**Mobile welding cart with a collaborative arm**

**Who needs it and why**
- Repair workshops of municipal transport and water utilities, which buy by open tender.
- They weld frames, tanks and pipe brackets in small batches and are short of welders. One person should wheel the cart to the job, teach the seam and let the six-axis arm weld it.

**Goals**
- 200 carts a year.
- 5 kg at the tool flange, torch and its fittings included.
- Reach to the last wrist joint: at least 650 mm ahead of the cart's front edge.
- Each axis, moved singly, turns at 150°/s or more.
- A taught seam repeats within ±0.5 mm with the cart braked.
- A welder teaches it by leading the torch by hand.
- The buyer's workshop can exchange a failed joint drive with hand tools and a supplied setting fixture.
- One emergency stop cuts both arm power and welding power.

**Moving it**
- Passes a clear doorway of 900 x 2,000 mm with the arm folded.
- Deck and handle together at most 1.4 m long.
- At most 260 kg, fully loaded.
- The handle takes a 400 N push.
- It stands safely with the loaded arm stretched out to any side.

**What it carries and fits**
- Gas cylinder: 40 litres, Ø215 to 235 mm, 60 kg full.
- Welding inverter: 350 A, 524 x 224 x 400 mm, 27 kg.
- Open wire feeder, 10 kg, with a 15 kg spool and a Euro torch socket.
- Tool flange to ISO 9409-1-50-4-M6.
- Supply: 400 V, 32 A, IEC 60309.

**Surroundings**
- Indoors, 5 to 40 °C, with grinding dust and spatter.
- Welding current must not return through the arm.

**Maker**
- A machine builder with welding and machining shops.
- No press tools or die-casting dies at this volume.

# The design

**1. What the brief asks of the structure**

Three cases size the cart: the arm stretched out with 5 kg, an emergency stop, and a 400 N push on the handle. I estimate 117 N m at the shoulder for the first, and 240 N m at a large joint for the second. The arm weighs about 22 kg. For ±0.5 mm at the wire, stiffness matters more than strength.

**2. Arm on the nose, ballast at the back**

The links are 425, 395 and 102 mm, so the last wrist axis reaches 922 mm. With the arm's axis 176 mm behind the front edge, 746 mm lies ahead of the cart. In the middle of the 1,060 mm deck only 392 mm would, which fails.

The price is that the arm stands 104 mm ahead of the front wheels.
- Forward, it tips with 117 + 270 N x 0.104 m = 145 N m, or 240 + 28 = 268 in an emergency stop. The full cylinder at the rear alone holds back 60 x 9.81 x 0.606 = 357 N m.
- Sideways, with a rear castor swung inward, the weight gives 215 x 9.81 x 0.202 = 426 N m. The cylinder's offset takes 97 of it, which leaves 329 against 117, or 240 in a stop. A stop with the arm raised takes more than that, so the cart needs feet at both sides.

**3. A stiff path from arm to wheels**

Standing the arm on the cabinet would save a column, but would put its moment into 2 mm sheet. It gets a column of its own, 150 x 150 x 5 steel tube, 345 mm long. Under J2's 150 N m peak its top tilts 150,000 x 345 / (210,000 x 9.7 million) = 0.025 mrad, so the underframe decides.

- Two 40 x 40 x 4 tubes run unbroken below the column's walls, from a cross member to the nose. Outriggers tie them to the front castors.
- Each has about 116,000 mm⁴. At J2's peak they tilt 0.6 mrad at the arm's axis, before the deck helps. The 40 x 30 x 2 tube of the other rails would tilt 3.2 times as far.
- The column's top plate is faced from 15 to 14 mm, reamed and tapped after welding, because welding pulls it out of true.

**4. Two sizes of joint**

Planetary gears with 3 arcminutes of play would move the wrist 0.8 mm at 922 mm. I use strain wave gears, 100:1, with crossed-roller output bearings.

One joint size for all six would be simpler. But the large reducer weighs 1.23 kg more than the small one, and three of them at the wrist add about 3 x 1.23 x 9.81 x 0.85 = 31 N m at the shoulder. That makes 148 N m, above the 120 that the joint gives steadily. So J1 to J3 are large and J4 to J6 small.

| Axis | Needed | Motor through gear at 72% | Set rating, steady / peak |
|---|---|---|---|
| J1 | no weight on a level floor, only starting and stopping | 1.7 x 100 x 0.72 = 122 N m | 120 / 150 N m |
| J2 | 117 N m | 122 | 120 / 150 |
| J3 | less than J2, on a shorter lever | 122 | 120 / 150 |
| J4 | 10.7 N m | 0.25 x 100 x 0.72 = 18 N m | 12 / 28 N m |
| J5, J6 | no more than J4 | 18 | 12 / 28 |

The reducers bear 140 and 14 N m on average, so the wrist is rated by its gear. 180°/s is 30 rpm, or 3,000 rpm at the motor.

**5. Joints that come apart**

Motor, reducer, brake and encoder rings form a cartridge that slides into a T-shaped housing from the output end. The drive board comes off first, by the cap.
- The output encoder has 19 bits: 2π x 922 / 524,288 = 0.011 mm at the wrist.
- The large output flange is held by twelve M4 screws, 12 x 5.5 kN x 0.15 x 28.5 mm = 280 N m by friction, against 240 in an emergency stop. Two dowels back them up.
- Links join by a spigot, a ring of radial screws and one clocking dowel. Rubber bands cover the screws.

The upper arm is Ø90 x 4 aluminium tube, the forearm Ø76 x 3, both bonded and cross-pinned. The upper arm sees under 6 MPa from 117 N m.

**6. Keeping 350 A out of the bearings**

The arm stands on 3 mm phenolic laminate. Glass-epoxy bushes surround its four bolts, and its two dowels are glass-epoxy too.

**7. Leads inside, torch cable outside**

Power and bus wires run through the hollow joints and take each turn as a twist. The torch cable is Ø20 and the large joint's bore is 16.5, so it goes outside, through a strap loop at the elbow. The gas hose and the feeder's welding and control leads are clamped to its spool bracket.

**8. A grip and a torch clamp**

The welder leads the torch by a grip with three buttons. Two cheeks with pockets in the handle's shape hold the torch; one comes off to change it.

**9. Cart body**

- The deck is 3 mm steel, the walls of cabinet and inverter bay 2 mm sheet. The inverter stands low, with the feeder on the shelf above it.
- The cylinder stands in a collar of 238 mm bore and is lashed to two eyes.
- A push at one end of the handle may fall on one post (40 x 40 x 2) alone: 400 x 755 = 302,000 N mm, or 85 MPa. The Ø25 x 2 bar sees at most 66 MPa.
- The cabinet door shuts on foam, and filter panels cover the vents.
- Fixed castors in front and braked swivels at the rear let the cart steer from the handle.

**10. Making it**

- Frame: sawn S235 tube and laser-cut, folded sheet, welded and then powder coated.
- Housings and elbow: sand-cast A356, machined at the seats. At 600 housings of each size a year, patterns pay and dies don't.
- Flanges, cups, rings: turned 6061-T6. Rotor shafts and output tubes: 7075-T6.
- Bands and collars: moulded silicone.
- Bought: reducers, motors, brakes, encoders, bearings, castors, controller, 48 V supply, switchgear and all welding equipment.

**11. Assembly and service**

1. Weld the frame, machine the column's top before it joins the deck, and coat.
2. Fit castors, cabinet controls and door.
3. Build each cartridge on the bench, set its encoder rings to a gauge, and slide it into its housing.
4. Press in the lip seal, press the dowels into the loose output flange, screw it on, and fit the board from the cap end.
5. Join the links from the base outward, thread the wires, close the caps.
6. Load feeder, inverter and cylinder, then bolt down the arm.
7. Fit grip, torch and spool; set the tool point; test the stop.

To exchange a drive, open the cap and unplug the wires, part the link, take off board, output flange and seal, swap the cartridge, fit a new seal, and store the new zero in the fixture.

**12. Check against the brief**

- 5 kg: to be tested. J2 has 3 N m in hand by estimate. A 5 kg load on top of the torch would exceed the steady ratings.
- 650 mm ahead: met, 746.
- 150°/s singly: met, 180. All six axes can't give peak torque at full speed together, since the arm is held to 900 W.
- ±0.5 mm: to be tested.
- Leading by hand: to be tested; the grip has no force sensor.
- Drive exchange: open. The joint comes apart with hand tools, but the setting fixture isn't in the model yet and must be designed.
- Emergency stop: met. Two contactors cut the arm and a third the inverter.
- Doorway of 900 x 2,000 mm: met, 772 wide with both brake pedals swung outward, 1,660 high.
- Length: met, 1,250 of 1,400 mm.
- Mass: about 215 kg by estimate; to be weighed.
- Handle: met, 85 MPa at the foot of a post and about 3 x 53 = 159 at its 5 mm hole, against 235 for S235.
- Standing safely: missed. With the arm stretched out the cart stands, 145 against 357 N m forward and 117 against 329 sideways. But an emergency stop with the arm raised also pushes at shoulder height, 684 mm up, with at least 240 / 0.922 = 260 N. That makes 240 + 260 x 0.684 = 418 N m against 329 sideways, so wheels can lift. Fold-out feet must widen the stand at both sides, with the arm locked until they are down; their reach is to be worked out, and the stop tested to every side. Forward the same stop makes 418 + 28 = 446 N m; cylinder, inverter and spool hold 357 + 27 x 9.81 x 0.466 + 15 x 9.81 x 0.72 = 586, the frame not counted. Rearward, and with cylinder and spool empty, the sums are still to be done.
- Cylinder: it fits as drawn, but not yet surely as welded. One of Ø235 needs √(121.5² - 53.3²) = 109.2 mm from its axis out to the line of the lashing eyes, and the collar leaves it 109.7. With legs 1 mm longer the eyes would meet it about 0.5 mm too early, and it would have to lean outward. Welding can shift them as far, so they must be set by a gauge from the collar.
- Inverter: met. With its handles it is 224 x 456 x 524 mm; the bay's mouth is 295 x 570, its depth 648.
- Feeder: met. All 25 kg on a 190 mm strip of the shelf make 245 x 337 / 4 / 127 = 163 MPa, against 235.
- Flange: met, four M6 and a Ø6 pin on 50 mm, with Ø63 and Ø31.5 pilots.
- Supply: met. The inverter's 14 kVA draw 20 A a phase, and the arm's supply adds about 5 A on one of them: 25 of 32.
- Insulated arm: not shown in grinding dust, which can bridge the 1 mm of air between bolt heads and base. The heads need insulating caps, and each cart is to be measured.
- Dust, spatter and 5 to 40 °C: to be tested.
- No press tools or dies: met, by the processes in section 10. For 200 a year, the shops' hours per cart are to be worked out.

Weak spots that stay open: the reducers are rated 87 and 10 N m at 2,000 rpm, so their life near 117 and 10.7 N m must be worked out from the duty, and tested. Only the rear wheels brake; if the cart shifts in the ±0.5 mm test, the front ones need brakes too.

The worst of them: the joints have no hard stops, and only the controller keeps the arm off the cylinder, so the cart misses safe use. A steel guard must shield cylinder, valve and regulator from the arm, and still let the arm fold and the cylinder be changed; its strength against a blow at full speed is to be worked out.

The model that follows has no feet, guard, insulating caps or setting fixture yet, and all four hold up its release. The sizes and mass above leave out feet and guard, so doorway and 260 kg must be checked again with both fitted.

design.py (build123d, millimetres) builds the pieces and their assembly, and ends with product, the parts list, where each made piece names the folder of its shop programs. Its other words: bodies: what moves as one, the first standing still; joins: how the copies of a body hold; joints: a tree, each at 0 in the pose drawn; stops: copies that meet at the end of a range; couples: gears, screws, belts and cables; cables: drawn only; order: each copy with the way it comes from, and how far; show: about six seconds of the product at work; yearly: how many are made in a year; spec: the ratings, loads, sizes and flows of such a product; drives: what moves each axis; tools: tool points with their payload; unit: two parts of one bought reducer or screw; tolerances: datums, sizes and fits that matter, by piece. Part 1 of 5:

FILE: design.py
"""Mobile MIG welding cart with a six-axis 5 kg collaborative arm."""

import math
from dataclasses import dataclass
from functools import cache

from build123d import *


# ---- Cart: x runs from the posts to the nose, the cabinet's door faces -y
DECK_L, DECK_W, DECK_Z, DECK_EDGE, DECK_T, NOSE_R = 1060, 590, 170, 50, 3, 220
SIDE = DECK_W / 2
TUBE, TUBE_WALL, TUBE_R = 40, 2, 3
RAIL_H = 30  # underframe tubes lie flat
CROSS_X = (23, 140, 490)  # cross members
NOSE_RAIL_Y, NOSE_RAIL_WALL, NOSE_RAIL_R = 55, 4, 6  # full square tubes run unbroken from under the cabinet to the nose, below the pedestal's walls
SHELF_Z, HANDLE_Z, HANDLE_BACK, KNEE = 780, 925, 190, 47
BAR_D, BAR_X = 25, -172
POST_HOLE_D, POST_HOLE_Z = 5, 455
SHEET_T, SHEET_R = 2, 2
FRONT_X, DIVIDER_Y, CABINET_X = 650, -42, 338
PORT_D, PORT_AT, PORT_PITCH, PORT_COUNT = 100, (326, 482), (178, 143), (3, 4)
VENT_D, VENT_Z, VENT_PITCH, VENT_COUNT = 30, 462, (60, 96), (4, 6)
VENT_AT = ((DIVIDER_Y - SIDE) / 2, VENT_Z)
FILTER, FILTER_T, FILTER_RIM, FILTER_STUDS = (101, 524), 5, 5.5, (120, 384)  # two panels behind the vents, narrow enough to pass between the controls and the doorway
DOOR_X, DOOR_Z, DOOR_GAP, DOOR_T, DOOR_DEEP = (359, 629), (190, 763), 2, 1.5, 14
PIVOT_IN, PIVOT_D, WASHER_T, DOOR_SWING = 8, 6, 1.6, 102  # concealed hinge
REBATE_DEEP, REBATE_R, REBATE_SEAM, LIP_IN = 19, 4, 0.5, (20, 9)  # the door shuts into a gutter; its lip lies so far in from the hinge's edge and from the others
GASKET_W, GASKET_T, GASKET_SQUEEZE = 12, 5, 1.5  # foam in the door
ROD_COLLAR = (11, 7)  # inside the cabinet it keeps the hinge's rod from being drawn out
PIVOT = (DOOR_X[0] + DOOR_GAP + PIVOT_IN, -SIDE + PIVOT_IN)
LOCK_X, LOCK_Z, LOCK_W, LOCK_H, LOCK_KEY, LOCK_SCREWS = 582, 480, 26, 86, -18, 69
DOOR_PAST = 1  # the lock's tongue sets the gasket's squeeze; the door can be pushed so much further, so that the tongue passes the coated frame
STOP_W, STOP_H, STOP_T = 8, 120, REBATE_DEEP - DOOR_DEEP - DOOR_PAST  # the door's stop
DOOR_HOME = -round(math.degrees(DOOR_PAST / (DOOR_X[1] - DOOR_GAP - PIVOT[0])), 2)  # its angle on the stop
BOTTLE_AT, BOTTLE_TURN, BOTTLE_D = (174, -165), -25, 219  # it leans on the eyes, which stand so far back that one of 235 fits the collar too
COLLAR_D, COLLAR_H, COLLAR_GAP = 244, 50, 0.5  # its bore takes cylinders of 215 to 235
COLLAR_AT = (BOTTLE_AT[0], COLLAR_D / 2 - SIDE)
STUD_Z, STUD_X = 760, (28, 323)
LASHING_Z, ROPE_D = 672, 8
EYE_D, EYE_R, EYE_H, EYE_ANGLES = 8, 12, 48, (62, 118)  # the cylinder is lashed against two eyes
ANCHOR_T, ANCHOR_X, ANCHOR_LOBE = 5, (140, 240), (110, 80)  # the eyes stand on a strip that runs up the divider from deck to shelf
PEDESTAL, PEDESTAL_WALL, PEDESTAL_R, INSULATOR_T = 150, 5, 12, 3
PEDESTAL_TOP_T, PEDESTAL_STOCK = 14, 1  # the arm's seat is faced, reamed and tapped once it is welded to the pedestal
CASTOR_Y, SWIVEL_X, FIXED_X, CASTOR_HOLES = 240, 110, 780, (80, 60)
CASTOR_PLATE, CASTOR_PLATE_T = (110, 100), 10
CASTOR_Z = DECK_Z - DECK_T - RAIL_H - CASTOR_PLATE_T
WHEEL_D, WHEEL_W, TRAIL, SWIVEL_TURN = 100, 32, 38, (-80, 65)
PANEL_AT, PANEL, PANEL_T, PANEL_HOLES, PANEL_OFF = (490, 478), (250, 540), 4, (164, 516), 8  # mounting plate
CONTROLLER_V, SUPPLY_V, DIN_V = 122, -78, -205  # heights on the mounting plate
CONTROLLER_HOLES, SUPPLY_HOLES, SUPPLY, DIN_HOLES, DIN_L = (150, 210), (150, 50), (240, 115, 41), 190, 240
GLANDS, GLAND_M, EARTH_AT = ((-170, 515), (-190, 273)), 25, (-130, 215)  # arm cable, mains cord and earth stud on the front wall
LEAD_HOLES, LEAD_HOLE_D = ((631, 190), (631, 495)), 20  # in the divider, for the inverter's mains and control leads
BAY_HOLE = (-16, 235, 40)  # the return lead leaves the bay by the front wall
BOND_AT = ((-250, 186), (400, 400))  # earth studs inside the vent wall and the door
STOP_BOX_AT, STOP_BOX_HOLES, STOP_HOLE_D = (-230, 715), 60, 12
SWITCH_AT, SWITCH_HOLES, SWITCH_HOLE_D, SWITCH_BODY = (-205, 620), 48, 12, (64, 70, 60)  # main switch on the front wall
JACKS, JACK_M, JACK_TAIL, JACK_FACE = ((-80, 690), (-140, 690)), 16, 15, 4  # M12 sockets on the front wall, for the teaching tablet's network and for outside stops
INVERTER_AT, FEEDER_Y, SPOOL_AT = (52, 113), 96, (60, 998)  # the spool comes off between feeder and handle
INVERTER_FEET, FEEDER_FEET = ((350, 174), (2, 2), (313, 0)), ((190, 110), (3, 2), (215, 0))  # pitch, count and middle; they are bolted down from below
ROLL_X, ROLL_Z, WIRE_Z, WIRE_D = (384, 323), 893, 911, 1.2

# ---- Arm
ARM_X, ARM_Z = 884, 532
SHOULDER_Z, SHOULDER_OFFSET, UPPER_ARM, FOREARM, WRIST, FLANGE_Z = 152, 138, 425, 395, 102, 100
POSE = (-4.5, -138.5, 91, -73.5, -92.5, 0)
LIMITS = ((-175, 175), (-265, 85), (-160, 160), (-265, 85), (-175, 175), (-175, 175))
RATIO, JOINT_SPEED = 100, 180
SEAM_GAP, LEAD_IN, SLIP, SPIGOT_PLAY, BOND, STRETCH = 0.5, 0.5, 0.04, 0.12, 0.05, 0.022  # rubber rings are made so much under size
FOOT_D, FOOT_T, FOOT_PCD, FOOT_CONE, FOOT_POCKET = 149, 12, 132, (142, 58), 15  # arm base: four M8 and two dowels on 132
PIN_FIT = 0.02  # a dowel's hole is reamed so much under size where it stays, and over size where it slips
OUTPUT_PIN_ROOM, OUTPUT_PIN_ZONE = 0.05, 0.02  # the output flange's dowels have so much room in the reducer, and lie in zones so wide from the flange's pilot
FOOT_PIN, CROSS_PIN, CROSS_PIN_IN, END_PIN, END_PIN_AT, HEAD_PIN = (8, 20), (3, 6), 4.5, (3, 8), (33, 15), (4, 10)  # dowels of base, arm tubes, tool flange and bracket
BASE_SOCKET_Z, BUSH_D, BUSH_COLLAR = 48, 10, (14.5, 2)  # bushes insulate the bolts from the arm
UPPER_D, UPPER_WALL, FORE_D, FORE_WALL, END_FLANGE, END_SLEEVE, SEAT_CUT = 90, 4, 76, 3, 2, 22, 0.25  # the tubes are bored true for their sleeves
ARM_COLLAR_CONE = 7
ELBOW_REACH, ELBOW_RUN, ELBOW_WALL, ELBOW_FULL = 75, 1.5, 5, 2.3
END_D, END_Z, LIGHT_H, LIGHT_PLAY, LIGHT_BORE, END_BORE, END_PCD, END_SOCKET_Z = 78, 78, 3, 0.3, 74, 58, 69, 68
LEAD_SIDE = 210  # where the grip's lead leaves wrist and grip
ISO_D, ISO_PCD, ISO_RECESS, ISO_PIN, ISO_STEP, ISO_DEEP = 63, 50, 31.5, 6, 6, 6.5  # ISO 9409-1-50-4-M6
TOOL_ROOM, TOOL_BOARD_D, TOOL_BOARD_HOLES = 10, 50, 30

# ---- Grip, bracket and torch: z runs on from the flange's face, x forward
GRIP_PLATE_D, GRIP_PLATE_T, GRIP_L, GRIP_BORE, GRIP_PCD = 70, 13, 134, 42, 54
GRIP_HEAD_D, GRIP_HEAD_L = 80, 18
GRIP_ARCS = (((36, 22), (29.5, 26), (27.5, 34)), ((27.5, 34), (29, 45), (31, 56)), ((31, 56), (32, 78), (32, 100)),
             ((32, 100), (33, 111), (35, 121)), ((35, 121), (35, 128), (33, GRIP_L)))
GRIP_BUTTONS = ((90, 100), (0, 64), (0, 98))  # angle and height
HEAD_D, HEAD_T, BLOCK_W, BLOCK_H, CHEEK_T, CHEEK_L, CHEEK_SCREWS = 65, 11, 30, 23, 12, 120, 17
HANDLE_W, BLOCK_GAP, HEAD_PILOT = 36, 24, 3  # the bracket's cheek is screwed home on the blocks, and locates the handle in a pocket of its own shape
DRAW_GAP, POCKET_PLAY = 1, 0.2  # the clamp cheek bears on the handle alone, so far off the blocks; the pockets leave room for the moulding's scatter
TORCH_AT, TORCH_TILT, NECK_BEND, NECK_R, NECK_L, NECK_RUN, NOZZLE_L = 205, 22, 56, 75, 60, 62, 90


@dataclass(frozen=True)
class Joint:
    """One size of joint. z points from the branch's axis to the output, x along the branch. All that is inside is."""

    name: str
    size: int  # of the strain wave gear
    barrel: float  # radii of the housing
    wall: float
    branch: float
    seat: float  # under the seam band
    socket: float
    mouth: float
    land: float
    span: float  # from this housing's centre to the next
    seam: float
    back: float
    grip: float  # length of the socket
    radial: tuple  # screws round the socket: count, thread, length
    ring_h: float
    ring_bore: float
    cap: tuple  # cap screws: radius, thread, length
    cap_seal: int  # bore of the cap's O-ring, as sold
    case_z: float  # the reducer's flange seats here
    case: tuple  # flange radius and thickness, body radius below and above, depth
    case_screws: tuple  # count, radius, thread, length
    output: tuple  # radius of the output ring, of the hollow shaft and of its bore
    output_screws: tuple
    web: float
    seal: tuple  # radii of the lip seal's land and seat
    head: tuple  # of the output tube: radius, and its screws' radius, thread and length
    pins: tuple  # diameter and length of the dowels of the spigot, of the motor cup and of the output flange
    cup: float
    cup_flange: float
    shelf: float  # length of the housing's threaded shelf
    hub: tuple  # radius, length, set screw's thread and length, and the diameter and length of its dog point
    motor: tuple  # top of the stack, stack, end winding, rim, stator bore, rotor bore
    rotor_bearing: tuple  # bore, outside, width
    tube_bearing: tuple
    tube: tuple  # diameters of the output tube's tail and bore
    flats: float  # across the bore of the brake's hub
    brake: tuple  # radius, length
    encoder: tuple  # radii of the motor's and the output's ring, and their thickness
    posts: tuple  # standoffs: radius, thread, length, across flats
    board: float
    plugs: tuple  # where wires leave the board's plugs: radius at the rim and at the shaft, height
    lead_hole: float
    gear: tuple  # the reducer's torque at 2000 rpm, and the most that it bears on average
    torque: tuple  # the joint's, rated and peak

    @property
    def shoulder(self):
        return self.seam + SEAM_GAP

    @property
    def reach(self):
        return self.span - self.shoulder

    @property
    def shelf_z(self):
        return self.case_z - self.cup_flange

    @property
    def input_z(self):
        return self.case_z - self.case[4] - 1 - self.hub[1]

    @property
    def stack_z(self):
        return self.motor[0] - self.motor[1]

    @property
    def floor_z(self):
        return self.stack_z - self.motor[2] - 1.5

    @property
    def brake_z(self):
        return self.floor_z - self.rotor_bearing[2] - 1

    @property
    def lead_r(self):
        return self.case[2] - self.motor[3] - 0.8

    @property
    def shaft_flats(self):
        return self.flats - FLAT_PLAY

    @property
    def encoder_z(self):
        return self.brake_z - self.brake[1] - 0.5

    @property
    def board_z(self):
        return self.brake_z - BRAKE_FLANGE - self.posts[2]


BLEND, CORE_R, CORE_STOCK, LAND_L, DISC_T, BRAKE_FLANGE, BOARD_T, STUD_L, AIR_GAP = 8, 4, 1.8, 9, 2, 2, 1.6, 6, 0.6
CORE_EDGE = 2.5  # least radius on the core
FLAT_PLAY = 0.12  # the rotor shaft's flats are milled so much under the brake's hub, which has to slide on them
CAP_CORD, SEAL_ROOM = 1.5, 0.78  # the O-ring of a cap, and the share of its cord that it keeps
CAP_SPIGOT, CAP_PLAY, GLAND_DEEP, GLAND_LEAD = (3, 1.4), 0.1, 2.2, 0.3  # it is stretched on the disc's spigot, so long and thick, and fills 69% of the groove that this closes
SEAL_W, SEAL_DEEP, SEAL_LIP = 4, 6, 0.15  # the output's lip seal: it drags with about 0.2 N m, in the wrist 0.07
TUBE_HEAD_T, TUBE_PILOT, RING_SCREW, BEARING_FIT = 2, 1.5, (2, 4), 0.012  # the rotor bearing's inner ring sits so much tight, and tighter when warm
LARGE = Joint("Large", 25, barrel=59, wall=4.5, branch=56, seat=55.5, socket=51, mouth=55.2, land=49.5, span=SHOULDER_OFFSET, seam=59, back=62, grip=13,
              radial=(8, 5, 12), ring_h=3.5, ring_bore=49, cap=(54.3, 3, 8), cap_seal=97, case_z=38, case=(55, 9, 42.5, 43, 23.5), case_screws=(12, 51, 4, 16),
              output=(38, 15, 12.5), output_screws=(12, 28.5, 4, 12), web=5, seal=(50, 56), head=(23.5, 19.5, 3, 8), pins=((4, 10), (3, 8), (5, 12)),
              cup=47, cup_flange=4, shelf=14, hub=(21, 9, 4, 8, 2.5, 2), motor=(1, 16, 5.5, 2.2, 63, 51), rotor_bearing=(25, 37, 7), tube_bearing=(20, 32, 7),
              tube=(19, 16.5), flats=23, brake=(36, 12.5), encoder=(29, 18, 3.5), posts=(43.5, 3, 20, 5.5), board=48, plugs=(41, 15, 2.6), lead_hole=6.5,
              gear=(87, 140), torque=(120, 150))
SMALL = Joint("Small", 14, barrel=40, wall=4, branch=38, seat=36.5, socket=33, mouth=35.2, land=32.5, span=WRIST, seam=43, back=45, grip=9.5,
              radial=(8, 3, 8), ring_h=3, ring_bore=32.5, cap=(36.8, 2, 6), cap_seal=64, case_z=29, case=(35, 7, 25, 27, 19), case_screws=(8, 32, 3, 12),
              output=(22.5, 9, 7), output_screws=(8, 17, 3, 10), web=4, seal=(31, 36), head=(13.8, 11.7, 2, 6), pins=((3, 8), (2, 6), (3, 10)),
              cup=29, cup_flange=3, shelf=11, hub=(14.5, 7, 3, 6, 2, 1.5), motor=(0, 8, 4, 1.6, 35, 26), rotor_bearing=(17, 26, 5), tube_bearing=(12, 21, 5),
              tube=(11.5, 9.6), flats=15, brake=(21, 9.5), encoder=(19, 12, 3.5), posts=(26, 2.5, 17, 5), board=30, plugs=(25, 10, 1.2), lead_hole=5,
              gear=(10, 14), torque=(12, 28))

# ---- Metric screws: pitch, tap drill, clearance, cap head, countersunk head, key
PITCH = {2: 0.4, 2.5: 0.45, 3: 0.5, 4: 0.7, 5: 0.8, 6: 1, 8: 1.25, 12: 1, 16: 1.5, 20: 1.5, 25: 1.5, 33: 2}
TAP_DRILL = {2: 1.6, 2.5: 2.05, 3: 2.5, 4: 3.3, 5: 4.2, 6: 5, 8: 6.8, 12: 11, 20: 18.5}
CLEAR = {2: 2.4, 2.5: 2.9, 3: 3.4, 4: 4.5, 5: 5.5, 6: 6.6, 8: 9}
CAP_HEAD = {2: 3.8, 2.5: 4.5, 3: 5.5, 4: 7, 5: 8.5, 6: 10, 8: 13}
SUNK_HEAD, SUNK_DEEP = 2.24, 0.3
KEY = {2: 1.5, 2.5: 2, 3: 2.5, 4: 3, 5: 4, 6: 5, 8: 6}
SUNK_KEY = {2: 1.3, 3: 2, 4: 2.5, 5: 3}
POINT = 0.3  # height of a drill's point over its diameter

X, Y, Z = Vector(1, 0, 0), Vector(0, 1, 0), Vector(0, 0, 1)
CUT = Mode.SUBTRACT
FLIP = Rot(180, 0, 0)


# ---- Features

def outline(points, plane=Plane.XY, r=0):
    """A closed sketch through corner points; an entry of two points is an arc through the first to the second."""
    with BuildSketch(plane) as sketch:
        with BuildLine():
            here = points[0]
            for step in [*points[1:], points[0]]:
                if isinstance(step[0], tuple):
                    ThreePointArc(here, *step)
                    step = step[1]
                elif math.dist(here, step) > 1e-6:
                    Line(here, step)
                here = step
        make_face()
        if r:
            fillet(sketch.vertices(), r)
    return sketch.sketch


def rounded(before, corner, after, r):
    """The entries of an outline that take a corner with a radius."""
    corner = Vector(corner)
    a, b = (Vector(before) - corner).normalized(), (Vector(after) - corner).normalized()
    half = math.radians(a.get_angle(b)) / 2
    start, middle, end = [tuple(corner + v)[:2] for v in (a * r / math.tan(half), (a + b).normalized() * r * (1 / math.sin(half) - 1), b * r / math.tan(half))]
    return [start, (middle, end)]


def spin(points, mode=Mode.ADD, at=Plane.XY):
    """Revolves a half section of (radius, height) points about the z axis of a plane."""
    revolve(outline(points, Plane(at.origin, at.x_dir, -at.y_dir)), Axis(at.origin, at.z_dir), mode=mode)


def ring(inner, outer, z0, z1, mode=Mode.ADD, at=Plane.XY):
    spin([(inner, z0), (outer, z0), (outer, z1), (inner, z1)], mode, at)


def block(x, y, z, r=0, mode=Mode.ADD):
    """A box between two values on each axis, with its edges rounded by r."""
    box = Solid.make_box(x[1] - x[0], y[1] - y[0], z[1] - z[0], Plane((x[0], y[0], z[0])))
    add(box.fillet(r, box.edges()) if r else box, mode=mode)


def rod(start, end, d, mode=Mode.ADD):
    way = Vector(end) - Vector(start)
    add(Solid.make_cylinder(d / 2, way.length, Plane(start, z_dir=way)), mode=mode)


def slab(points, plane, thick, r=0, mode=Mode.ADD):
    extrude(outline(points, plane, r), thick, dir=plane.z_dir, mode=mode)


def rectangle(w, h, at=(0, 0)):
    return [(at[0] + i * w / 2, at[1] + k * h / 2) for i, k in ((-1, -1), (1, -1), (1, 1), (-1, 1))]


def grid(pitch, count, at=(0, 0)):
    return [(at[0] + (i - (count[0] - 1) / 2) * pitch[0], at[1] + (k - (count[1] - 1) / 2) * pitch[1]) for i in range(count[0]) for k in range(count[1])]


def polar(r, angle, z=0):
    return Vector(r * math.cos(math.radians(angle)), r * math.sin(math.radians(angle)), z)


def around(count, start=None):
    """Even angles; without a start they straddle the x axis."""
    return [(180 / count if start is None else start) + 360 * k / count for k in range(count)]


def hexagon(flats):
    return [tuple(polar(flats / math.sqrt(3), a))[:2] for a in around(6, 0)]


def facing(origin, way):
    """A plane whose z axis points the given way."""
    return Plane(origin, z_dir=way)


def upright(y):
    """The x-z plane at y; what is extruded from it grows toward -y."""
    return Plane.XZ.offset(-y)


@dataclass
class Bore:
    """A drilled hole: tapped to a depth, countersunk, reamed or flat-bottomed."""

    at: Vector
    way: Vector
    d: float
    depth: float
    tap: float = 0
    thread: float = 0
    sink: float = 0
    flat: bool = False
    ream: bool = False


def tapped(at, way, size, thread, through=False):
    thread += 2.5 * PITCH[size] * through
    return Bore(Vector(at), way, TAP_DRILL[size], thread + (1 if through else 2.5) * PITCH[size], size, thread)


def clear(at, way, size, depth, sunk=False):
    return Bore(Vector(at), way, CLEAR[size], depth, sink=round(SUNK_HEAD * size + 2 * SUNK_DEEP, 1) if sunk else 0)


def reamed(at, way, pin, depth, tight=False):
    return Bore(Vector(at), way, round(pin + (-PIN_FIT if tight else PIN_FIT), 2), depth, ream=True)


def drill(bores):
    tools = []
    for b in bores:
        r, mouth = b.d / 2, max(b.tap, b.sink, b.d) / 2
        steps = [(mouth, b.thread), (r, b.thread)] if b.tap else [(r, mouth - r)]
        half = [(0, -1), (mouth, -1), (mouth, 0), *steps, (r, b.depth), (0, b.depth + (0 if b.flat else POINT * b.d))]
        plane = facing(b.at, b.way)
        wire = Wire.make_polygon([plane.from_local_coords((u, 0, v)) for u, v in dict.fromkeys(half)])
        tools.append(Solid.revolve(Face(wire), 360, Axis(b.at, b.way)))
    add(tools, mode=CUT)


def screw_places(bores, size=0):
    return [facing(b.at + b.way * (b.sink - SUNK_HEAD * size) / 2 if b.sink else b.at, -b.way).location for b in bores]


def moved(bores, plane):
    """The same holes, given in a plane's coordinates."""
    return [Bore(**{**vars(b), "at": plane.from_local_coords(b.at), "way": plane.from_local_coords(b.way) - plane.origin}) for b in bores]


# ---- Standard parts

@cache
def make_cap_screw(d, length):
    """ISO 4762."""
    r = CAP_HEAD[d] / 2
    with BuildPart() as screw:
        spin([(0, -length), (0.4 * d, -length), (d / 2, 0.1 * d - length), (d / 2, 0), (r, 0), (r, 0.9 * d), (r - 0.1 * d, d), (0, d)])
        slab(hexagon(KEY[d]), Plane.XY.offset(0.45 * d), d, mode=CUT)
    return screw.part


@cache
def make_sunk_screw(d, length):
    """ISO 10642."""
    r = SUNK_HEAD * d / 2
    with BuildPart() as screw:
        spin([(0, -length), (0.4 * d, -length), (d / 2, 0.1 * d - length), (d / 2, d / 2 - r), (r, 0), (0, 0)])
        slab(hexagon(SUNK_KEY[d]), Plane.XY.offset(-0.44 * d), d, mode=CUT)
    return screw.part


@cache
def make_set_screw(d, length):
    """ISO 4026."""
    with BuildPart() as screw:
        spin([(0, -length), (0.39 * d, -length), (d / 2, 0.12 * d - length), (d / 2, 0), (0, 0)])
        slab(hexagon(d / 2), Plane.XY.offset(-0.5 * d), d, mode=CUT)
    return screw.part


@cache
def make_dog_screw(d, length, dog_d, dog_l):
    """ISO 4028."""
    with BuildPart() as screw:
        spin([(0, -length), (dog_d / 2 - 0.2, -length), (dog_d / 2, 0.2 - length), (dog_d / 2, dog_l - length), (d / 2 - 0.3, dog_l - length), (d / 2, dog_l + 0.3 - length), (d / 2, 0), (0, 0)])
        slab(hexagon(d / 2), Plane.XY.offset(-0.5 * d), d, mode=CUT)
    return screw.part


@cache
def make_ring(bore, outside, width):
    """A washer or a ring of a bearing."""
    with BuildPart() as part:
        ring(bore / 2, outside / 2, 0, width)
    return part.part


def race(bearing):
    return bearing[0] + 0.32 * (bearing[1] - bearing[0])


def make_inner_ring(bearing):
    return make_ring(bearing[0], race(bearing), bearing[2])


def make_outer_ring(bearing):
    return make_ring(race(bearing) + 0.1, bearing[1], bearing[2])


@cache
def make_dowel(d, length):
    """ISO 2338."""
    with BuildPart() as pin:
        Cylinder(d / 2, length, align=(Align.CENTER, Align.CENTER, Align.MIN))
        chamfer(pin.edges().filter_by(GeomType.CIRCLE), min(0.1 * d, 0.5))
    return pin.part


def make_threaded_fitting(thread, length, flats, body_d, body_l, bore=0):
    """A gland, socket or button: thread below z = 0, collar and body above."""
    with BuildPart() as part:
        spin([(bore / 2, -length), (thread / 2, -length), (thread / 2, 0), (body_d / 2, 0), (body_d / 2, body_l - 1), (body_d / 2 - 1, body_l), (bore / 2, body_l)])
        if flats:
            slab(hexagon(flats), Plane.XY, 3)
            rod((0, 0, -1), (0, 0, 4), bore, CUT) if bore else None
    return part.part


def make_nut(thread, flats, height):
    with BuildPart() as nut:
        slab(hexagon(flats), Plane.XY, height)
        Hole(thread / 2)
    return nut.part


# ---- Joint housings and links

def socket_plane(j):
    """The mouth of a housing's branch; z points into it."""
    return Plane((j.reach, 0, 0), x_dir=Z, z_dir=-X)


def socket_holes(j):
    """The ring of countersunk screws of a socket whose mouth is at z = 0."""
    count, size, _ = j.radial
    return [clear(polar(j.seat, a, j.grip / 2), -polar(1, a), size, j.seat - j.socket + 1, sunk=True) for a in around(count)]


def spigot_pin(j, z):
    """It stands out of a spigot into the socket's slot, so that a link goes on one way only."""
    return facing((j.seat - 1, 0, z + j.grip / 2), -X).location


def spigot_holes(j, z, through=0):
    count, size, length = j.radial
    thread = through or length - (j.seat - j.socket) + SUNK_DEEP + 1.8 * PITCH[size]
    pin, long = j.pins[0]
    dowel = reamed((j.socket, 0, z + j.grip / 2), -X, pin, through + 1 if through else long - (j.seat - j.socket) + 2, tight=True)
    return [tapped(polar(j.socket, a, z + j.grip / 2), -polar(1, a), size, thread, bool(through)) for a in around(count)] + [dowel]


def socket_slot(j):
    """Width and depth of the slot for the spigot's dowel."""
    pin = j.pins[0][0]
    return pin + SLIP, (j.grip + pin) / 2 + 0.5


def slot_cut(j, plane):
    wide, deep = socket_slot(j)
    slab(rectangle(10, wide, (j.socket + 3, 0)), plane.offset(-1), deep + 1, mode=CUT)


def socket_cuts(j, plane):
    """Bores the socket and turns the seat of the band."""
    spin([(0, -1), (j.socket + LEAD_IN, -1), (j.socket + LEAD_IN, 0), (j.socket, LEAD_IN), (j.socket, j.grip + 0.5), (0, j.grip + 0.5)], CUT, plane)
    ring(j.seat, j.branch + 5, -1, j.grip, CUT, plane)
    slot_cut(j, plane)


@cache
def tee(j):
    """Barrel and branch with their blend, longer than the housing at all three ends."""
    with BuildPart() as body:
        rod((0, 0, -j.back - 12), (0, 0, j.seam + 12), 2 * j.barrel)
        body.part = body.part.rotate(Axis.Z, 180)
        rod((0, 0, 0), (j.reach + 12, 0, 0), 2 * j.branch)
        fillet([e for e in body.edges() if e.geom_type not in (GeomType.CIRCLE, GeomType.LINE)], BLEND)
    return body.part


def barrel_room(j, stock=0, past=1):
    """Half section of the barrel's inside: cap land, motor room, threaded shelf, mouth."""
    inner, shelf_lo, fit, land, mouth = j.barrel - j.wall, j.shelf_z - j.shelf, j.cup + 0.2 - stock, j.land - stock, j.mouth - stock
    land_end, shelf_end = (land, LAND_L - j.back - 4 * stock / (inner - j.land)), (fit, shelf_lo + 4 * stock / (inner - j.cup - 0.2))
    low, high, shelf, corner, top = (inner, LAND_L + 4 - j.back), (inner, shelf_lo - 4), (fit, j.shelf_z + stock), (mouth, j.shelf_z + stock), (mouth, j.seam + past)
    return [(0, -j.back - past), (land, -j.back - past), land_end, *rounded(land_end, low, high, CORE_R), *rounded(low, high, shelf_end, CORE_R), shelf_end, shelf,
            *(rounded(shelf, corner, top, CORE_EDGE) if stock else [corner]), top, (0, j.seam + past)]


@cache
def branch_room(j, past=1):
    """The cored way through the branch; the shelf and the mouth's wall run on across it."""
    r, wall, low = j.socket - CORE_STOCK, j.barrel - 0.3, j.shelf_z - j.shelf
    with BuildPart() as room:
        rod((0, 0, 0), (j.reach + past, 0, 0), 2 * r)
        spin([(0, low), *rounded((0, low), (wall, low), (wall, j.seam), CORE_R), (wall, j.seam + 20), (0, j.seam + 20)], CUT)
        side = max(room.faces().filter_by(GeomType.CYLINDER), key=lambda face: face.area)
        fillet([e for e in side.edges() if (e @ 0.5).Z > low - 0.1 and 0.1 < (e @ 0.5).X < j.barrel], CORE_EDGE)
    return room.part


def cup_pin_at(j):
    """The foot of the dowel that turns the motor cup to its place."""
    return Vector(j.case_screws[1], 0, j.case_z - 0.5 - j.pins[1][1])


def case_holes(j):
    count, r, size, length = j.case_screws
    thread = length - (j.case[1] - size - 0.2) - j.cup_flange + 1.5 * PITCH[size]
    dowel = reamed((r, 0, j.shelf_z), -Z, j.pins[1][0], j.shelf_z - cup_pin_at(j).Z + 1, tight=True)
    return [tapped(polar(r, a, j.shelf_z), -Z, size, round(thread, 1)) for a in around(count)] + [dowel]


def cap_spigot_r(j):
    return j.land - CAP_PLAY


def gland_r(j):
    return cap_spigot_r(j) + SEAL_ROOM * CAP_CORD


def cap_holes(j):
    r, size, length = j.cap
    return [tapped(polar(r, a, -j.back), Z, size, length - j.ring_h + 1) for a in around(4)]


def housing(j):
    with BuildPart() as part:
        add(tee(j))
        block((-j.reach, j.reach), (-j.reach, j.reach), (-j.back, j.seam), mode=Mode.INTERSECT)
        add(branch_room(j), mode=CUT)
        spin(barrel_room(j), CUT)
        wall, mouth = gland_r(j), gland_r(j) + GLAND_LEAD * math.tan(math.radians(30))
        spin([(0, -j.back), (mouth, -j.back), (wall, GLAND_LEAD - j.back), (wall, GLAND_DEEP - j.back), (0, GLAND_DEEP - j.back)], CUT)  # groove of the cap's O-ring
        seat, floor = j.seal[1], j.seam - SEAL_DEEP
        spin([(0, floor), (seat, floor), (seat, j.seam - LEAD_IN), (seat + LEAD_IN, j.seam), (0, j.seam)], CUT)  # seat of the lip seal
        socket_cuts(j, socket_plane(j))
        drill(case_holes(j) + cap_holes(j) + moved(socket_holes(j), socket_plane(j)))
    return part.part


def make_large_housing():
    return housing(LARGE)


def make_small_housing():
    return housing(SMALL)


BASE_H = SHOULDER_Z - LARGE.shoulder
BASE_MOUTH = Plane((0, 0, BASE_H), x_dir=X, z_dir=-Z)
BASE_SOCKET_FACE, BUSH_HOLE = 60, BUSH_D + 0.2


def base_section():
    j, cone_d, cone_z = LARGE, *FOOT_CONE
    return [(j.socket + 0.5, 0), (FOOT_D / 2 - 0.5, 0), (FOOT_D / 2, 0.5), (FOOT_D / 2, FOOT_T - 1), (cone_d / 2, FOOT_T + 2), (j.barrel - 1, cone_z), (j.branch, BASE_H - j.grip),
            (j.seat, BASE_H - j.grip), (j.seat, BASE_H), (j.socket + LEAD_IN, BASE_H), (j.socket, BASE_H - LEAD_IN),
            (j.socket, BASE_H - j.grip - 1), (j.socket + 0.5, BASE_H - j.grip - 1)]


def foot_places(z=0):
    return [polar(FOOT_PCD / 2, a, z) for a in around(4)]


def foot_pin_places(z=0):
    return [polar(FOOT_PCD / 2, a, z) for a in (90, 270)]


FOOT_PIN_IN, FOOT_SLOT_L = (FOOT_PIN[1] - INSULATOR_T) / 2, 10


def base_pin_hole():
    return reamed(foot_pin_places()[0], Z, FOOT_PIN[0], FOOT_PIN_IN + 1)


def base_pin_slot():
    """One dowel places the base."""
    with BuildSketch() as slot:
        with Locations(foot_pin_places()[1]):
            SlotOverall(FOOT_SLOT_L, base_pin_hole().d, rotation=90)
    return slot.sketch


def base_holes():
    pockets = [Bore(p, -Z, FOOT_POCKET, BASE_H - FOOT_T, flat=True) for p in foot_places(BASE_H)]
    bolts = [Bore(p, -Z, BUSH_HOLE, FOOT_T + 1) for p in foot_places(FOOT_T)]
    spot = Bore(Vector(-FOOT_D / 2, 0, BASE_SOCKET_Z), X, 28, FOOT_D / 2 - BASE_SOCKET_FACE + 2, flat=True)
    return pockets + bolts + [spot, tapped((2 - BASE_SOCKET_FACE, 0, BASE_SOCKET_Z), X, 20, 10, True)]


def make_base():
    with BuildPart() as part:
        spin(base_section())
        slot_cut(LARGE, BASE_MOUTH)
        drill(base_holes() + [base_pin_hole()])
        extrude(base_pin_slot(), base_pin_hole().depth, dir=Z, mode=CUT)
        drill(moved(socket_holes(LARGE), BASE_MOUTH))
    return part.part


def make_insulating_bush():
    """It reaches through the foot into the insulating plate."""
    bore, collar, thick = 4.1, BUSH_COLLAR[0] / 2, BUSH_COLLAR[1]
    with BuildPart() as bush:
        spin([(bore, -FOOT_T - 2), (BUSH_D / 2, -FOOT_T - 2), (BUSH_D / 2, 0), (collar, 0), (collar, thick), (bore, thick)])
    return bush.part


ELBOW_MOUTH = Plane((0, 0, LARGE.reach), x_dir=X, z_dir=-Z)
ELBOW_NOSE = Plane((ELBOW_REACH + END_SLEEVE, 0, 0), x_dir=Z, z_dir=-X)


def elbow_section(share, less=0):
    """The circle across the elbow, from 0 at the socket to 1 at the forearm."""
    x, z, a = ELBOW_REACH - ELBOW_RUN, LARGE.reach - LARGE.grip - 1, math.radians(90 * share)
    c, s = abs(math.cos(a)), math.sin(a)
    full = (c**ELBOW_FULL + s**ELBOW_FULL) ** (-1 / ELBOW_FULL)
    inner = Vector(x - (x - LARGE.branch) * c, 0, z - (z - SMALL.branch) * s)
    outer = Vector(x - (x + LARGE.branch) * c * full, 0, z - (z + SMALL.branch) * s * full)
    across = inner - outer
    return Wire.make_circle(across.length / 2 - less, Plane((inner + outer) / 2, x_dir=across, z_dir=Y.cross(across)))


@cache
def elbow_body(past=0):
    with BuildPart() as body:
        add(Solid.make_loft([elbow_section(k / 8) for k in range(9)]))
        rod((0, 0, LARGE.reach - LARGE.grip - 1), (0, 0, LARGE.reach + past), 2 * LARGE.branch)
        rod((ELBOW_REACH - ELBOW_RUN, 0, 0), ELBOW_NOSE.origin + X * past, 2 * SMALL.branch)
    return body.part


@cache
def elbow_room(past=1):
    large, small = LARGE.socket - CORE_STOCK, SMALL.socket - CORE_STOCK
    ends = LARGE.branch - large
    with BuildPart() as room:
        add(Solid.make_loft([elbow_section(k / 8, ELBOW_WALL + (ends - ELBOW_WALL) * (k / 4 - 1) ** 2) for k in range(9)]))
        rod((0, 0, LARGE.reach - LARGE.grip - 1), (0, 0, LARGE.reach + past), 2 * large)
        rod((ELBOW_REACH - ELBOW_RUN, 0, 0), ELBOW_NOSE.origin + X * past, 2 * small)
    return room.part


def arm_tube(j):
    """Outside radius of the tube at a joint of this size, the radius of its bored seats, and the angles of its cross pins."""
    d, wall, pins = (UPPER_D, UPPER_WALL, (90, 270)) if j is LARGE else (FORE_D, FORE_WALL, (270,))
    return d / 2, d / 2 - wall + SEAT_CUT, pins


def elbow_holes():
    pin = reamed((ELBOW_REACH + CROSS_PIN_IN, -arm_tube(SMALL)[1], 0), Y, CROSS_PIN[0], CROSS_PIN[1])
    return moved(socket_holes(LARGE), ELBOW_MOUTH) + [pin]


def make_elbow():
    with BuildPart() as part:
        add(elbow_body())
        add(elbow_room(), mode=CUT)
        socket_cuts(LARGE, ELBOW_MOUTH)
        ring(arm_tube(SMALL)[1] - BOND, SMALL.barrel, -1, END_SLEEVE, CUT, ELBOW_NOSE)  # the forearm's spigot
        drill(elbow_holes())
    return part.part


TORCH_CABLE_D = 20


def strap_loop():
    """The middle of the loop on the outside of the elbow; its axis is y."""
    circle = elbow_section(0.7).edge()
    return circle.arc_center + (circle @ 0.5 - circle.arc_center).normalized() * (circle.radius + TORCH_CABLE_D / 2 + 2.5)


def make_cable_strap():
    """Hook-and-loop strap round the elbow; the torch cable slides in its loop."""
    with BuildPart() as strap:
        add(Solid.make_loft([elbow_section(k, -2) for k in (0.6, 0.7, 0.8)]))
        ring(TORCH_CABLE_D / 2 + 1.5, TORCH_CABLE_D / 2 + 3.5, -12.5, 12.5, at=facing(strap_loop(), Y))
        add(Solid.make_loft([elbow_section(k, -0.1) for k in (0.55, 0.6, 0.7, 0.8, 0.85)]), mode=CUT)
    return strap.part


UPPER_L = UPPER_ARM - 2 * (LARGE.reach + END_FLANGE)
FORE_L = FOREARM - ELBOW_REACH - SMALL.reach - END_FLANGE


def arm_tube_section(j, length):
    (r, seat, _), deep = arm_tube(j), END_SLEEVE + 1
    half = [(seat - SEAT_CUT, deep), (seat, deep), (seat, LEAD_IN), (seat + LEAD_IN, 0), (r, 0)]
    return half + [(u, length - z) for u, z in half[::-1]]


def arm_tube_holes(j, length):
    """Drilled in line: the pins set the joints at both ends parallel while the bond cures, and back it up."""
    r, seat, pins = arm_tube(j)
    return [reamed(polar(r, a, z), -polar(1, a), CROSS_PIN[0], r - seat + 1.5, tight=True) for z in (CROSS_PIN_IN, length - CROSS_PIN_IN) for a in pins]


def bored_tube(j, length):
    with BuildPart() as tube:
        spin(arm_tube_section(j, length))
        drill(arm_tube_holes(j, length))
    return tube.part


def make_upper_arm_tube():
    return bored_tube(LARGE, UPPER_L)


def make_forearm_tube():
    return bored_tube(SMALL, FORE_L)


def tube_end_sizes(j):
    """Radii of flange, bonded sleeve and bore, and the thickness of the threaded rim."""
    flange, bore = (j.seat, UPPER_D / 2 - UPPER_WALL - 3) if j is LARGE else (j.branch, j.socket - 6)
    return flange, arm_tube(j)[1] - BOND, bore, j.socket - bore


def tube_end_section(j):
    flange, sleeve, bore, _ = tube_end_sizes(j)
    spigot, low = j.socket - SPIGOT_PLAY / 2, -END_FLANGE - END_SLEEVE
    inside = [(bore, low)] if j is LARGE else [(sleeve - 3, -END_FLANGE - 6), (sleeve - 3, low)]
    return [(sleeve - LEAD_IN, low), (sleeve, low + LEAD_IN), (sleeve, -END_FLANGE), (flange, -END_FLANGE), (flange, 0), (spigot, 0), (spigot, j.grip - LEAD_IN),
            (spigot - LEAD_IN, j.grip), (bore, j.grip), (bore, -END_FLANGE), *inside]


def tube_end_holes(j):
    _, sleeve, _, rim = tube_end_sizes(j)
    pins = [reamed(polar(sleeve, -a, -END_FLANGE - CROSS_PIN_IN), -polar(1, -a), CROSS_PIN[0], CROSS_PIN[1] + 1) for a in arm_tube(j)[2]]
    return spigot_holes(j, 0, through=rim + 0.5) + pins


def tube_end(j):
    """Bonded into an arm tube."""
    with BuildPart() as part:
        spin(tube_end_section(j))
        drill(tube_end_holes(j))
    return part.part


def make_upper_arm_end():
    return tube_end(LARGE)


def make_forearm_end():
    return tube_end(SMALL)


def arm_collar_bores():
    """Radius and end height of the bore over the screws, and of the lip on the tube."""
    return (round(LARGE.seat * (1 - STRETCH), 1), LARGE.grip + END_FLANGE), (UPPER_D / 2 - 0.3, LARGE.grip + END_FLANGE + ARM_COLLAR_CONE)


def make_arm_collar():
    """Rubber sleeve over the screws at an end of the upper arm."""
    (bore, step), (lip, end) = arm_collar_bores()
    with BuildPart() as part:
        spin([(bore, 0), (LARGE.seat + 2, 0), (LARGE.seat + 1.8, step), (lip + 2.5, end), (lip, end), (lip, step), (bore, step)])
    return part.part


def band_section(j, lip):
    bore = round(j.seat * (1 - STRETCH), 1)
    return [(bore, 0), (lip, 0), (j.branch + (1 if j is LARGE else 0), j.grip), (bore, j.grip)]


def band(j, lip):
    """Rubber band over a socket's screws."""
    with BuildPart() as part:
        spin(band_section(j, lip))
    return part.part


def make_large_band():
    return band(LARGE, LARGE.barrel)


def make_small_band():
    return band(SMALL, SMALL.barrel)


def make_forearm_band():
    return band(SMALL, SMALL.branch)


# ---- Caps: z = 0 lies on the housing, z points outward

def disc_radius(j):
    return j.ring_bore + (2.3 if j is LARGE else 1.7)


def cap_ring_section(j):
    rebate = disc_radius(j) + 0.2
    return [(rebate, 0), (j.barrel, 0), (j.barrel, j.ring_h - 0.7), (j.barrel - 0.7, j.ring_h), (j.ring_bore + 0.4, j.ring_h), (j.ring_bore, j.ring_h - 0.4), (j.ring_bore, DISC_T), (rebate, DISC_T)]


def cap_ring_holes(j):
    return [clear(polar(j.cap[0], a, j.ring_h), -Z, j.cap[1], j.ring_h + 1, sunk=True) for a in around(4)]


def cap_ring(j):
    with BuildPart() as part:
        spin(cap_ring_section(j))
        drill(cap_ring_holes(j))
    return part.part


def make_large_cap_ring():
    return cap_ring(LARGE)


def make_small_cap_ring():
    return cap_ring(SMALL)


def cap_disc_section(j):
    """Its spigot carries the O-ring into the housing and is the inner wall of its groove."""
    (long, thick), spigot, r = CAP_SPIGOT, cap_spigot_r(j), disc_radius(j)
    return [(0, 0), (spigot - thick, 0), (spigot - thick, -long), (spigot - 0.3, -long), (spigot, 0.3 - long), (spigot, 0), (r, 0), (r, DISC_T), (0, DISC_T)]


def cap_disc(j):
    with BuildPart() as part:
        spin(cap_disc_section(j))
    return part.part


def make_large_cap_disc():
    return cap_disc(LARGE)


def make_small_cap_disc():
    return cap_disc(SMALL)


# ---- Inside a joint, in the housing's coordinates

def motor_cup_section(j):
    bore, step, bearing = j.case[2] + BOND / 2, j.case[2] - j.motor[3] + 0.4, j.rotor_bearing[1] / 2 + BOND / 4
    return [(bearing - 1.5, j.brake_z), (j.cup - LEAD_IN, j.brake_z), (j.cup, j.brake_z + LEAD_IN), (j.cup, j.shelf_z), (j.mouth - SLIP, j.shelf_z), (j.mouth - SLIP, j.case_z),
            (bore + LEAD_IN, j.case_z), (bore, j.case_z - LEAD_IN), (bore, j.stack_z), (step, j.stack_z), (step, j.floor_z), (bearing + 0.3, j.floor_z), (bearing, j.floor_z - 0.3),
            (bearing, j.brake_z + 1), (bearing - 1.5, j.brake_z + 1)]


POST_ANGLES, LEAD_ANGLE, HARNESS_ANGLE, BRAKE_ANGLE = (60, 180, 300), 36, -12, 270

def motor_cup_holes(j):
    """The motor's leads leave by the floor, so that nothing stands out of the cartridge's side."""
    count, r, size, _ = j.case_screws
    flange = [clear(polar(r, a, j.case_z), -Z, size, j.cup_flange + 0.1) for a in around(count)] + [reamed((r, 0, j.case_z), -Z, j.pins[1][0], j.cup_flange + 0.6)]
    posts = [tapped(polar(j.posts[0], a, j.brake_z), Z, j.posts[1], STUD_L - BRAKE_FLANGE + 1) for a in POST_ANGLES]
    return flange + posts + [Bore(polar(j.lead_r, LEAD_ANGLE, j.brake_z), Z, j.lead_hole, j.floor_z - j.brake_z + 0.5)]


def motor_cup(j):
    with BuildPart() as part:
        spin(motor_cup_section(j))
        drill(motor_cup_holes(j))
    return part.part


def make_large_motor_cup():
    return motor_cup(LARGE)


def make_small_motor_cup():
    return motor_cup(SMALL)


def make_lead_grommet(j):
    with BuildPart() as sleeve:
        ring(j.lead_hole / 2 - 0.55, j.lead_hole / 2 + 0.1, j.brake_z, j.floor_z, at=Plane(polar(j.lead_r, LEAD_ANGLE)))
    return sleeve.part


def rotor_shaft_section(j):
    seat, journal, socket, bore = (j.motor[5] - 0.03) / 2, (j.rotor_bearing[0] + BEARING_FIT) / 2, (j.tube_bearing[1] + BOND / 2) / 2, j.tube[0] / 2 + 0.7
    top, end, stop, deep = j.input_z + j.hub[1], j.encoder_z - j.encoder[2], j.motor[0] + 2, j.input_z - 0.5 - j.tube_bearing[2]
    collar = [(seat + 2, stop), (seat + 2, j.input_z), (j.hub[0], j.input_z)] if seat > j.hub[0] else [(j.hub[0], stop)]
    tail, neck = journal - 0.025, race(j.rotor_bearing) / 2 - 0.2
    return [(bore, end), (tail - 0.3, end), (tail, end + 0.3), (tail, j.brake_z + 0.5), (journal, j.brake_z + 1), (journal, j.floor_z), (neck, j.floor_z), (neck, j.stack_z - 2.5),
            (seat - LEAD_IN, j.stack_z - 2.5), (seat, j.stack_z - 2), (seat, stop), *collar, (j.hub[0], top), (socket + LEAD_IN, top), (socket, top - LEAD_IN), (socket, deep),
            (socket - 1.5, deep), (socket - 1.5, deep - 1), (bore, deep - 1)]


HUB_ANGLES, RING_ANGLES, HEAD_ANGLES = (0, 90), ((0,), (50, 170)), (60, 180, 300)


def hub_places(j, r):
    return [(polar(r, a, j.input_z + j.hub[1] / 2), -polar(1, a)) for a in HUB_ANGLES]


def stub_radius(j):
    return j.tube_bearing[1] / 2


def rotor_shaft_holes(j):
    return [tapped(at, way, j.hub[2], j.hub[0] - stub_radius(j) + 0.3, True) for at, way in hub_places(j, j.hub[0])]


def flats_z(j):
    return j.brake_z - 0.5


def rotor_shaft(j):
    with BuildPart() as part:
        spin(rotor_shaft_section(j))
        drill(rotor_shaft_holes(j))
        for x in (-j.shaft_flats / 2 - 5, j.shaft_flats / 2 + 5):
            slab(rectangle(10, j.flats, (x, 0)), Plane.XY.offset(flats_z(j)).reverse(), j.brake[1] + 10, mode=CUT)  # they drive the brake's disc
    return part.part


def make_large_rotor_shaft():
    return rotor_shaft(LARGE)


def make_small_rotor_shaft():
    return rotor_shaft(SMALL)


def output_flange_section(j):
    """The seal's lip runs on its hard-anodised land; it comes off over the output tube's head."""
    (land, seat), spigot, low, top = j.seal, j.socket - SPIGOT_PLAY / 2, j.seam - SEAL_DEEP - 0.5, j.shoulder + j.grip
    bore, pocket, pilot = j.head[0] + 0.3, j.output_screws[1] + CAP_HEAD[j.output_screws[2]] / 2 + 2, j.output[0] + SLIP / 2
    return [(bore, j.seam), (pilot, j.seam), (pilot, j.seam - 0.8), (j.case[3] + 1, j.seam - 0.8), (j.case[3] + 1, low), (land - 0.7, low), (land, low + 2),
            (land, j.seam - 1.2), (seat - 0.4, j.seam - 1.2), (seat - 0.4, j.shoulder), (spigot, j.shoulder), (spigot, top - LEAD_IN), (spigot - LEAD_IN, top),
            (pocket, top), (pocket, j.seam + j.web), (bore, j.seam + j.web)]


def output_screw_holes(j):
    count, r, size, _ = j.output_screws
    return [clear(polar(r, a, j.seam + j.web), -Z, size, j.web + 1) for a in around(count, 0)]


def output_pin_places(j, z):
    """Between the screws, and not opposite each other, so that the flange goes on one way only."""
    count, r, _, _ = j.output_screws
    return [polar(r, a, z) for a in (180 / count, 180 - 180 / count)]


def output_pin_holes(j):
    """The dowels are pressed into the loose flange, down to an anvil under its web, so that no pressing force goes through the reducer's bearing."""
    return [reamed(p, Z, j.pins[2][0], j.web + 1, tight=True) for p in output_pin_places(j, j.seam)]


def output_flange_tolerances(j):
    """The dowels' holes are placed as one pattern, from the face that seats on the reducer and from the pilot."""
    return {"general": "ISO 2768-mK", "datums": [[j.output[0] - 1, 0, j.seam], [j.output[0] + SLIP / 2, 0, j.seam - 0.4]],
            "features": [{"at": point(Pos(p)), "size": "H7", "position": OUTPUT_PIN_ZONE} for p in output_pin_places(j, j.seam + j.web / 2)]}


def output_flange(j):
    """Its screws are 12.9, set to 4 N m (1.7 in the wrist): friction holds 280 N m (63) and the two dowels 340 (98) more, against 240 (55) in an emergency stop."""
    with BuildPart() as part:
        spin(output_flange_section(j))
        drill(output_screw_holes(j) + output_pin_holes(j) + spigot_holes(j, j.shoulder))
    return part.part


def make_large_output_flange():
    return output_flange(LARGE)


def make_small_output_flange():
    return output_flange(SMALL)


def tube_end_z(j):
    return j.encoder_z - 2 * j.encoder[2] - 0.5


def output_tube_section(j):
    """Its tail passes freely through the bearing; only the seat behind the lead-in fits it."""
    tail, bore, seat, pilot = j.tube[0] / 2, j.tube[1] / 2, (j.tube_bearing[0] - BOND / 2) / 2, j.output[1] + 0.3 - SLIP / 2
    end, step, top = tube_end_z(j), j.input_z - 0.5 - j.tube_bearing[2], j.seam + TUBE_HEAD_T
    return [(bore + 0.4, end), (tail - 0.2, end), (tail, end + 0.2), (tail, step - 1), (seat, step), (seat, j.seam - TUBE_PILOT), (pilot - 0.3, j.seam - TUBE_PILOT),
            (pilot, j.seam - TUBE_PILOT + 0.3), (pilot, j.seam), (j.head[0], j.seam), (j.head[0], top), (bore + 1, top), (bore, top - 1), (bore, end + 1.2)]


def output_tube_holes(j):
    return [clear(polar(j.head[1], a, j.seam + TUBE_HEAD_T), -Z, j.head[2], TUBE_HEAD_T + 0.1) for a in HEAD_ANGLES]


def output_tube(j):
    """Screwed to the reducer's output: it carries the absolute encoder and keeps the wires off the rotor."""
    with BuildPart() as part:
        spin(output_tube_section(j))
        drill(output_tube_holes(j))
    return part.part


def make_large_output_tube():
    return output_tube(LARGE)


def make_small_output_tube():
    return output_tube(SMALL)


NOTCH_R, NOTCH_DEEP = 6.5, 4.5  # the leads come round the board's rim to their plugs under the cap
PLUG_NOTCH, PLUG_NOTCH_R = {LARGE: 5.5, SMALL: 4.5}, 1.5  # the harness's notch is square, and so deep that its plugs (10.2 x 5.2 at most) pass with the board in place
TUBE_WIRES, GRIP_SLOT = {LARGE: 2, SMALL: 1.2}, {LARGE: (2.4, 9.2), SMALL: (1.7, 5.4)}  # the wires lie so far off the tube's axis


def board_hole(j):
    return j.tube_bearing[0] / 2 + 0.5


def drive_board(j):
    """z = 0 faces the encoders, the parts face the cap."""
    with BuildPart() as board:
        ring(board_hole(j), j.board, 0, BOARD_T)
        with Locations([polar(j.posts[0], a) for a in POST_ANGLES]):
            Hole((j.posts[1] + 0.2) / 2)
        with Locations([polar(j.board + NOTCH_R - NOTCH_DEEP, -a) for a in (LEAD_ANGLE, BRAKE_ANGLE)]):
            Hole(NOTCH_R)
        slab(rectangle(2 * PLUG_NOTCH[j], 2 * NOTCH_R, (j.board, 0)), Plane(Rot(0, 0, -HARNESS_ANGLE)), BOARD_T, r=PLUG_NOTCH_R, mode=CUT)
    return board.part


def make_large_drive_board():
    return drive_board(LARGE)


def make_small_drive_board():
    return drive_board(SMALL)


def make_harness_grip(j):
    """Split round the wires and pushed into the board: it holds them in its slot, clear of the plugs and of the tube's mouth. z = 0 as on the board."""
    hole, neck, (thick, wide) = board_hole(j), j.tube[1] / 2 - 0.5, GRIP_SLOT[j]
    with BuildPart() as grip:
        spin([(hole - 1, BOARD_T), (hole + 0.1, BOARD_T), (hole + 0.1, -0.5), (neck, -1), (neck, -6.5), (0, -6.5), (0, -3.5), (neck - 0.7, -3.5), (neck - 0.7, 0)])
        with BuildPart() as flange:
            ring(hole - 1, hole + 0.8, BOARD_T, BOARD_T + 0.8)
            split(bisect_by=Plane.YZ)
        slab(rectangle(thick, wide, (TUBE_WIRES[j], 0)), Plane.XY.offset(-7), 4, mode=CUT)
    return grip.part


def make_reducer_case(j):
    """Circular spline, covers and the outer ring of the crossed roller bearing."""
    flange, thick, body, bearing, depth = j.case
    count, r, size, _ = j.case_screws
    z, shaft, pocket = j.case_z, j.output[1] + 0.3, j.output[0] + 0.3
    with BuildPart() as case:
        spin([(shaft, z - depth), (body - 0.8, z - depth), (body, z - depth + 0.8), (body, z), (flange, z), (flange, z + thick), (bearing, z + thick), (bearing, j.seam - 1.5),
              (pocket, j.seam - 1.5), (pocket, z + 2), (shaft, z + 2)])
        drill([clear(polar(r, a, z + thick), -Z, size, thick + 1) for a in around(count)])
        drill([Bore(polar(r, a, z + thick), -Z, CAP_HEAD[size] + 0.3, size + 0.2, flat=True) for a in around(count)])
    return case.part


def reducer_threads(j):
    count, r, size, length = j.output_screws
    tube = [Bore(polar(j.head[1], a, j.seam), -Z, j.head[2], j.head[3] - TUBE_HEAD_T + 1.5, flat=True) for a in HEAD_ANGLES]
    return [Bore(polar(r, a, j.seam), -Z, size, length - j.web + 1.5, flat=True) for a in around(count, 0)] + tube


def make_reducer_output(j):
    """Flexspline and the inner ring of the crossed roller bearing, ordered with two holes that the flange's dowels slip into."""
    pin, long = j.pins[2]
    with BuildPart() as part:
        ring(j.output[1] + 0.3, j.output[0], j.case_z + 2.3, j.seam)
        drill(reducer_threads(j) + [Bore(p, -Z, pin + OUTPUT_PIN_ROOM, long - j.web + 1) for p in output_pin_places(j, j.seam)])
    return part.part


def make_wave_generator(j):
    """Ordered with two holes in its hub for the dog points of the rotor shaft's screws."""
    _, shaft, bore = j.output
    end, step, top = stub_radius(j), j.input_z + j.hub[1] + 0.6, j.seam - TUBE_PILOT - 1
    with BuildPart() as part:
        spin([(bore, j.input_z), (end - 0.3, j.input_z), (end, j.input_z + 0.3), (end, step), (shaft, step), (shaft, top), (bore, top)])
        drill([Bore(at, way, j.hub[4] + PIN_FIT, j.hub[5] + 0.5, flat=True) for at, way in hub_places(j, end)])
    return part.part


def make_stator(j):
    with BuildPart() as stack:
        ring(j.motor[4] / 2, j.case[2], j.stack_z, j.motor[0])
        with Locations((0, 0, j.stack_z + j.motor[1] / 2)), PolarLocations(j.motor[4] / 2, 18):
            Box(2.4, 1.2, j.motor[1], mode=CUT)  # slot mouths
    return stack.part


def make_windings(j):
    top, _, tall, rim, bore, _ = j.motor
    inner, outer = bore / 2 + 1.3, j.case[2] - rim
    with BuildPart() as coils:
        for z, way in ((top, 1), (j.stack_z, -1)):
            spin([(inner, z), (outer, z), (outer, z + way * (tall - 1.2)), (outer - 1.2, z + way * tall), (inner + 1.2, z + way * tall), (inner, z + way * (tall - 1.2))])
    return coils.part
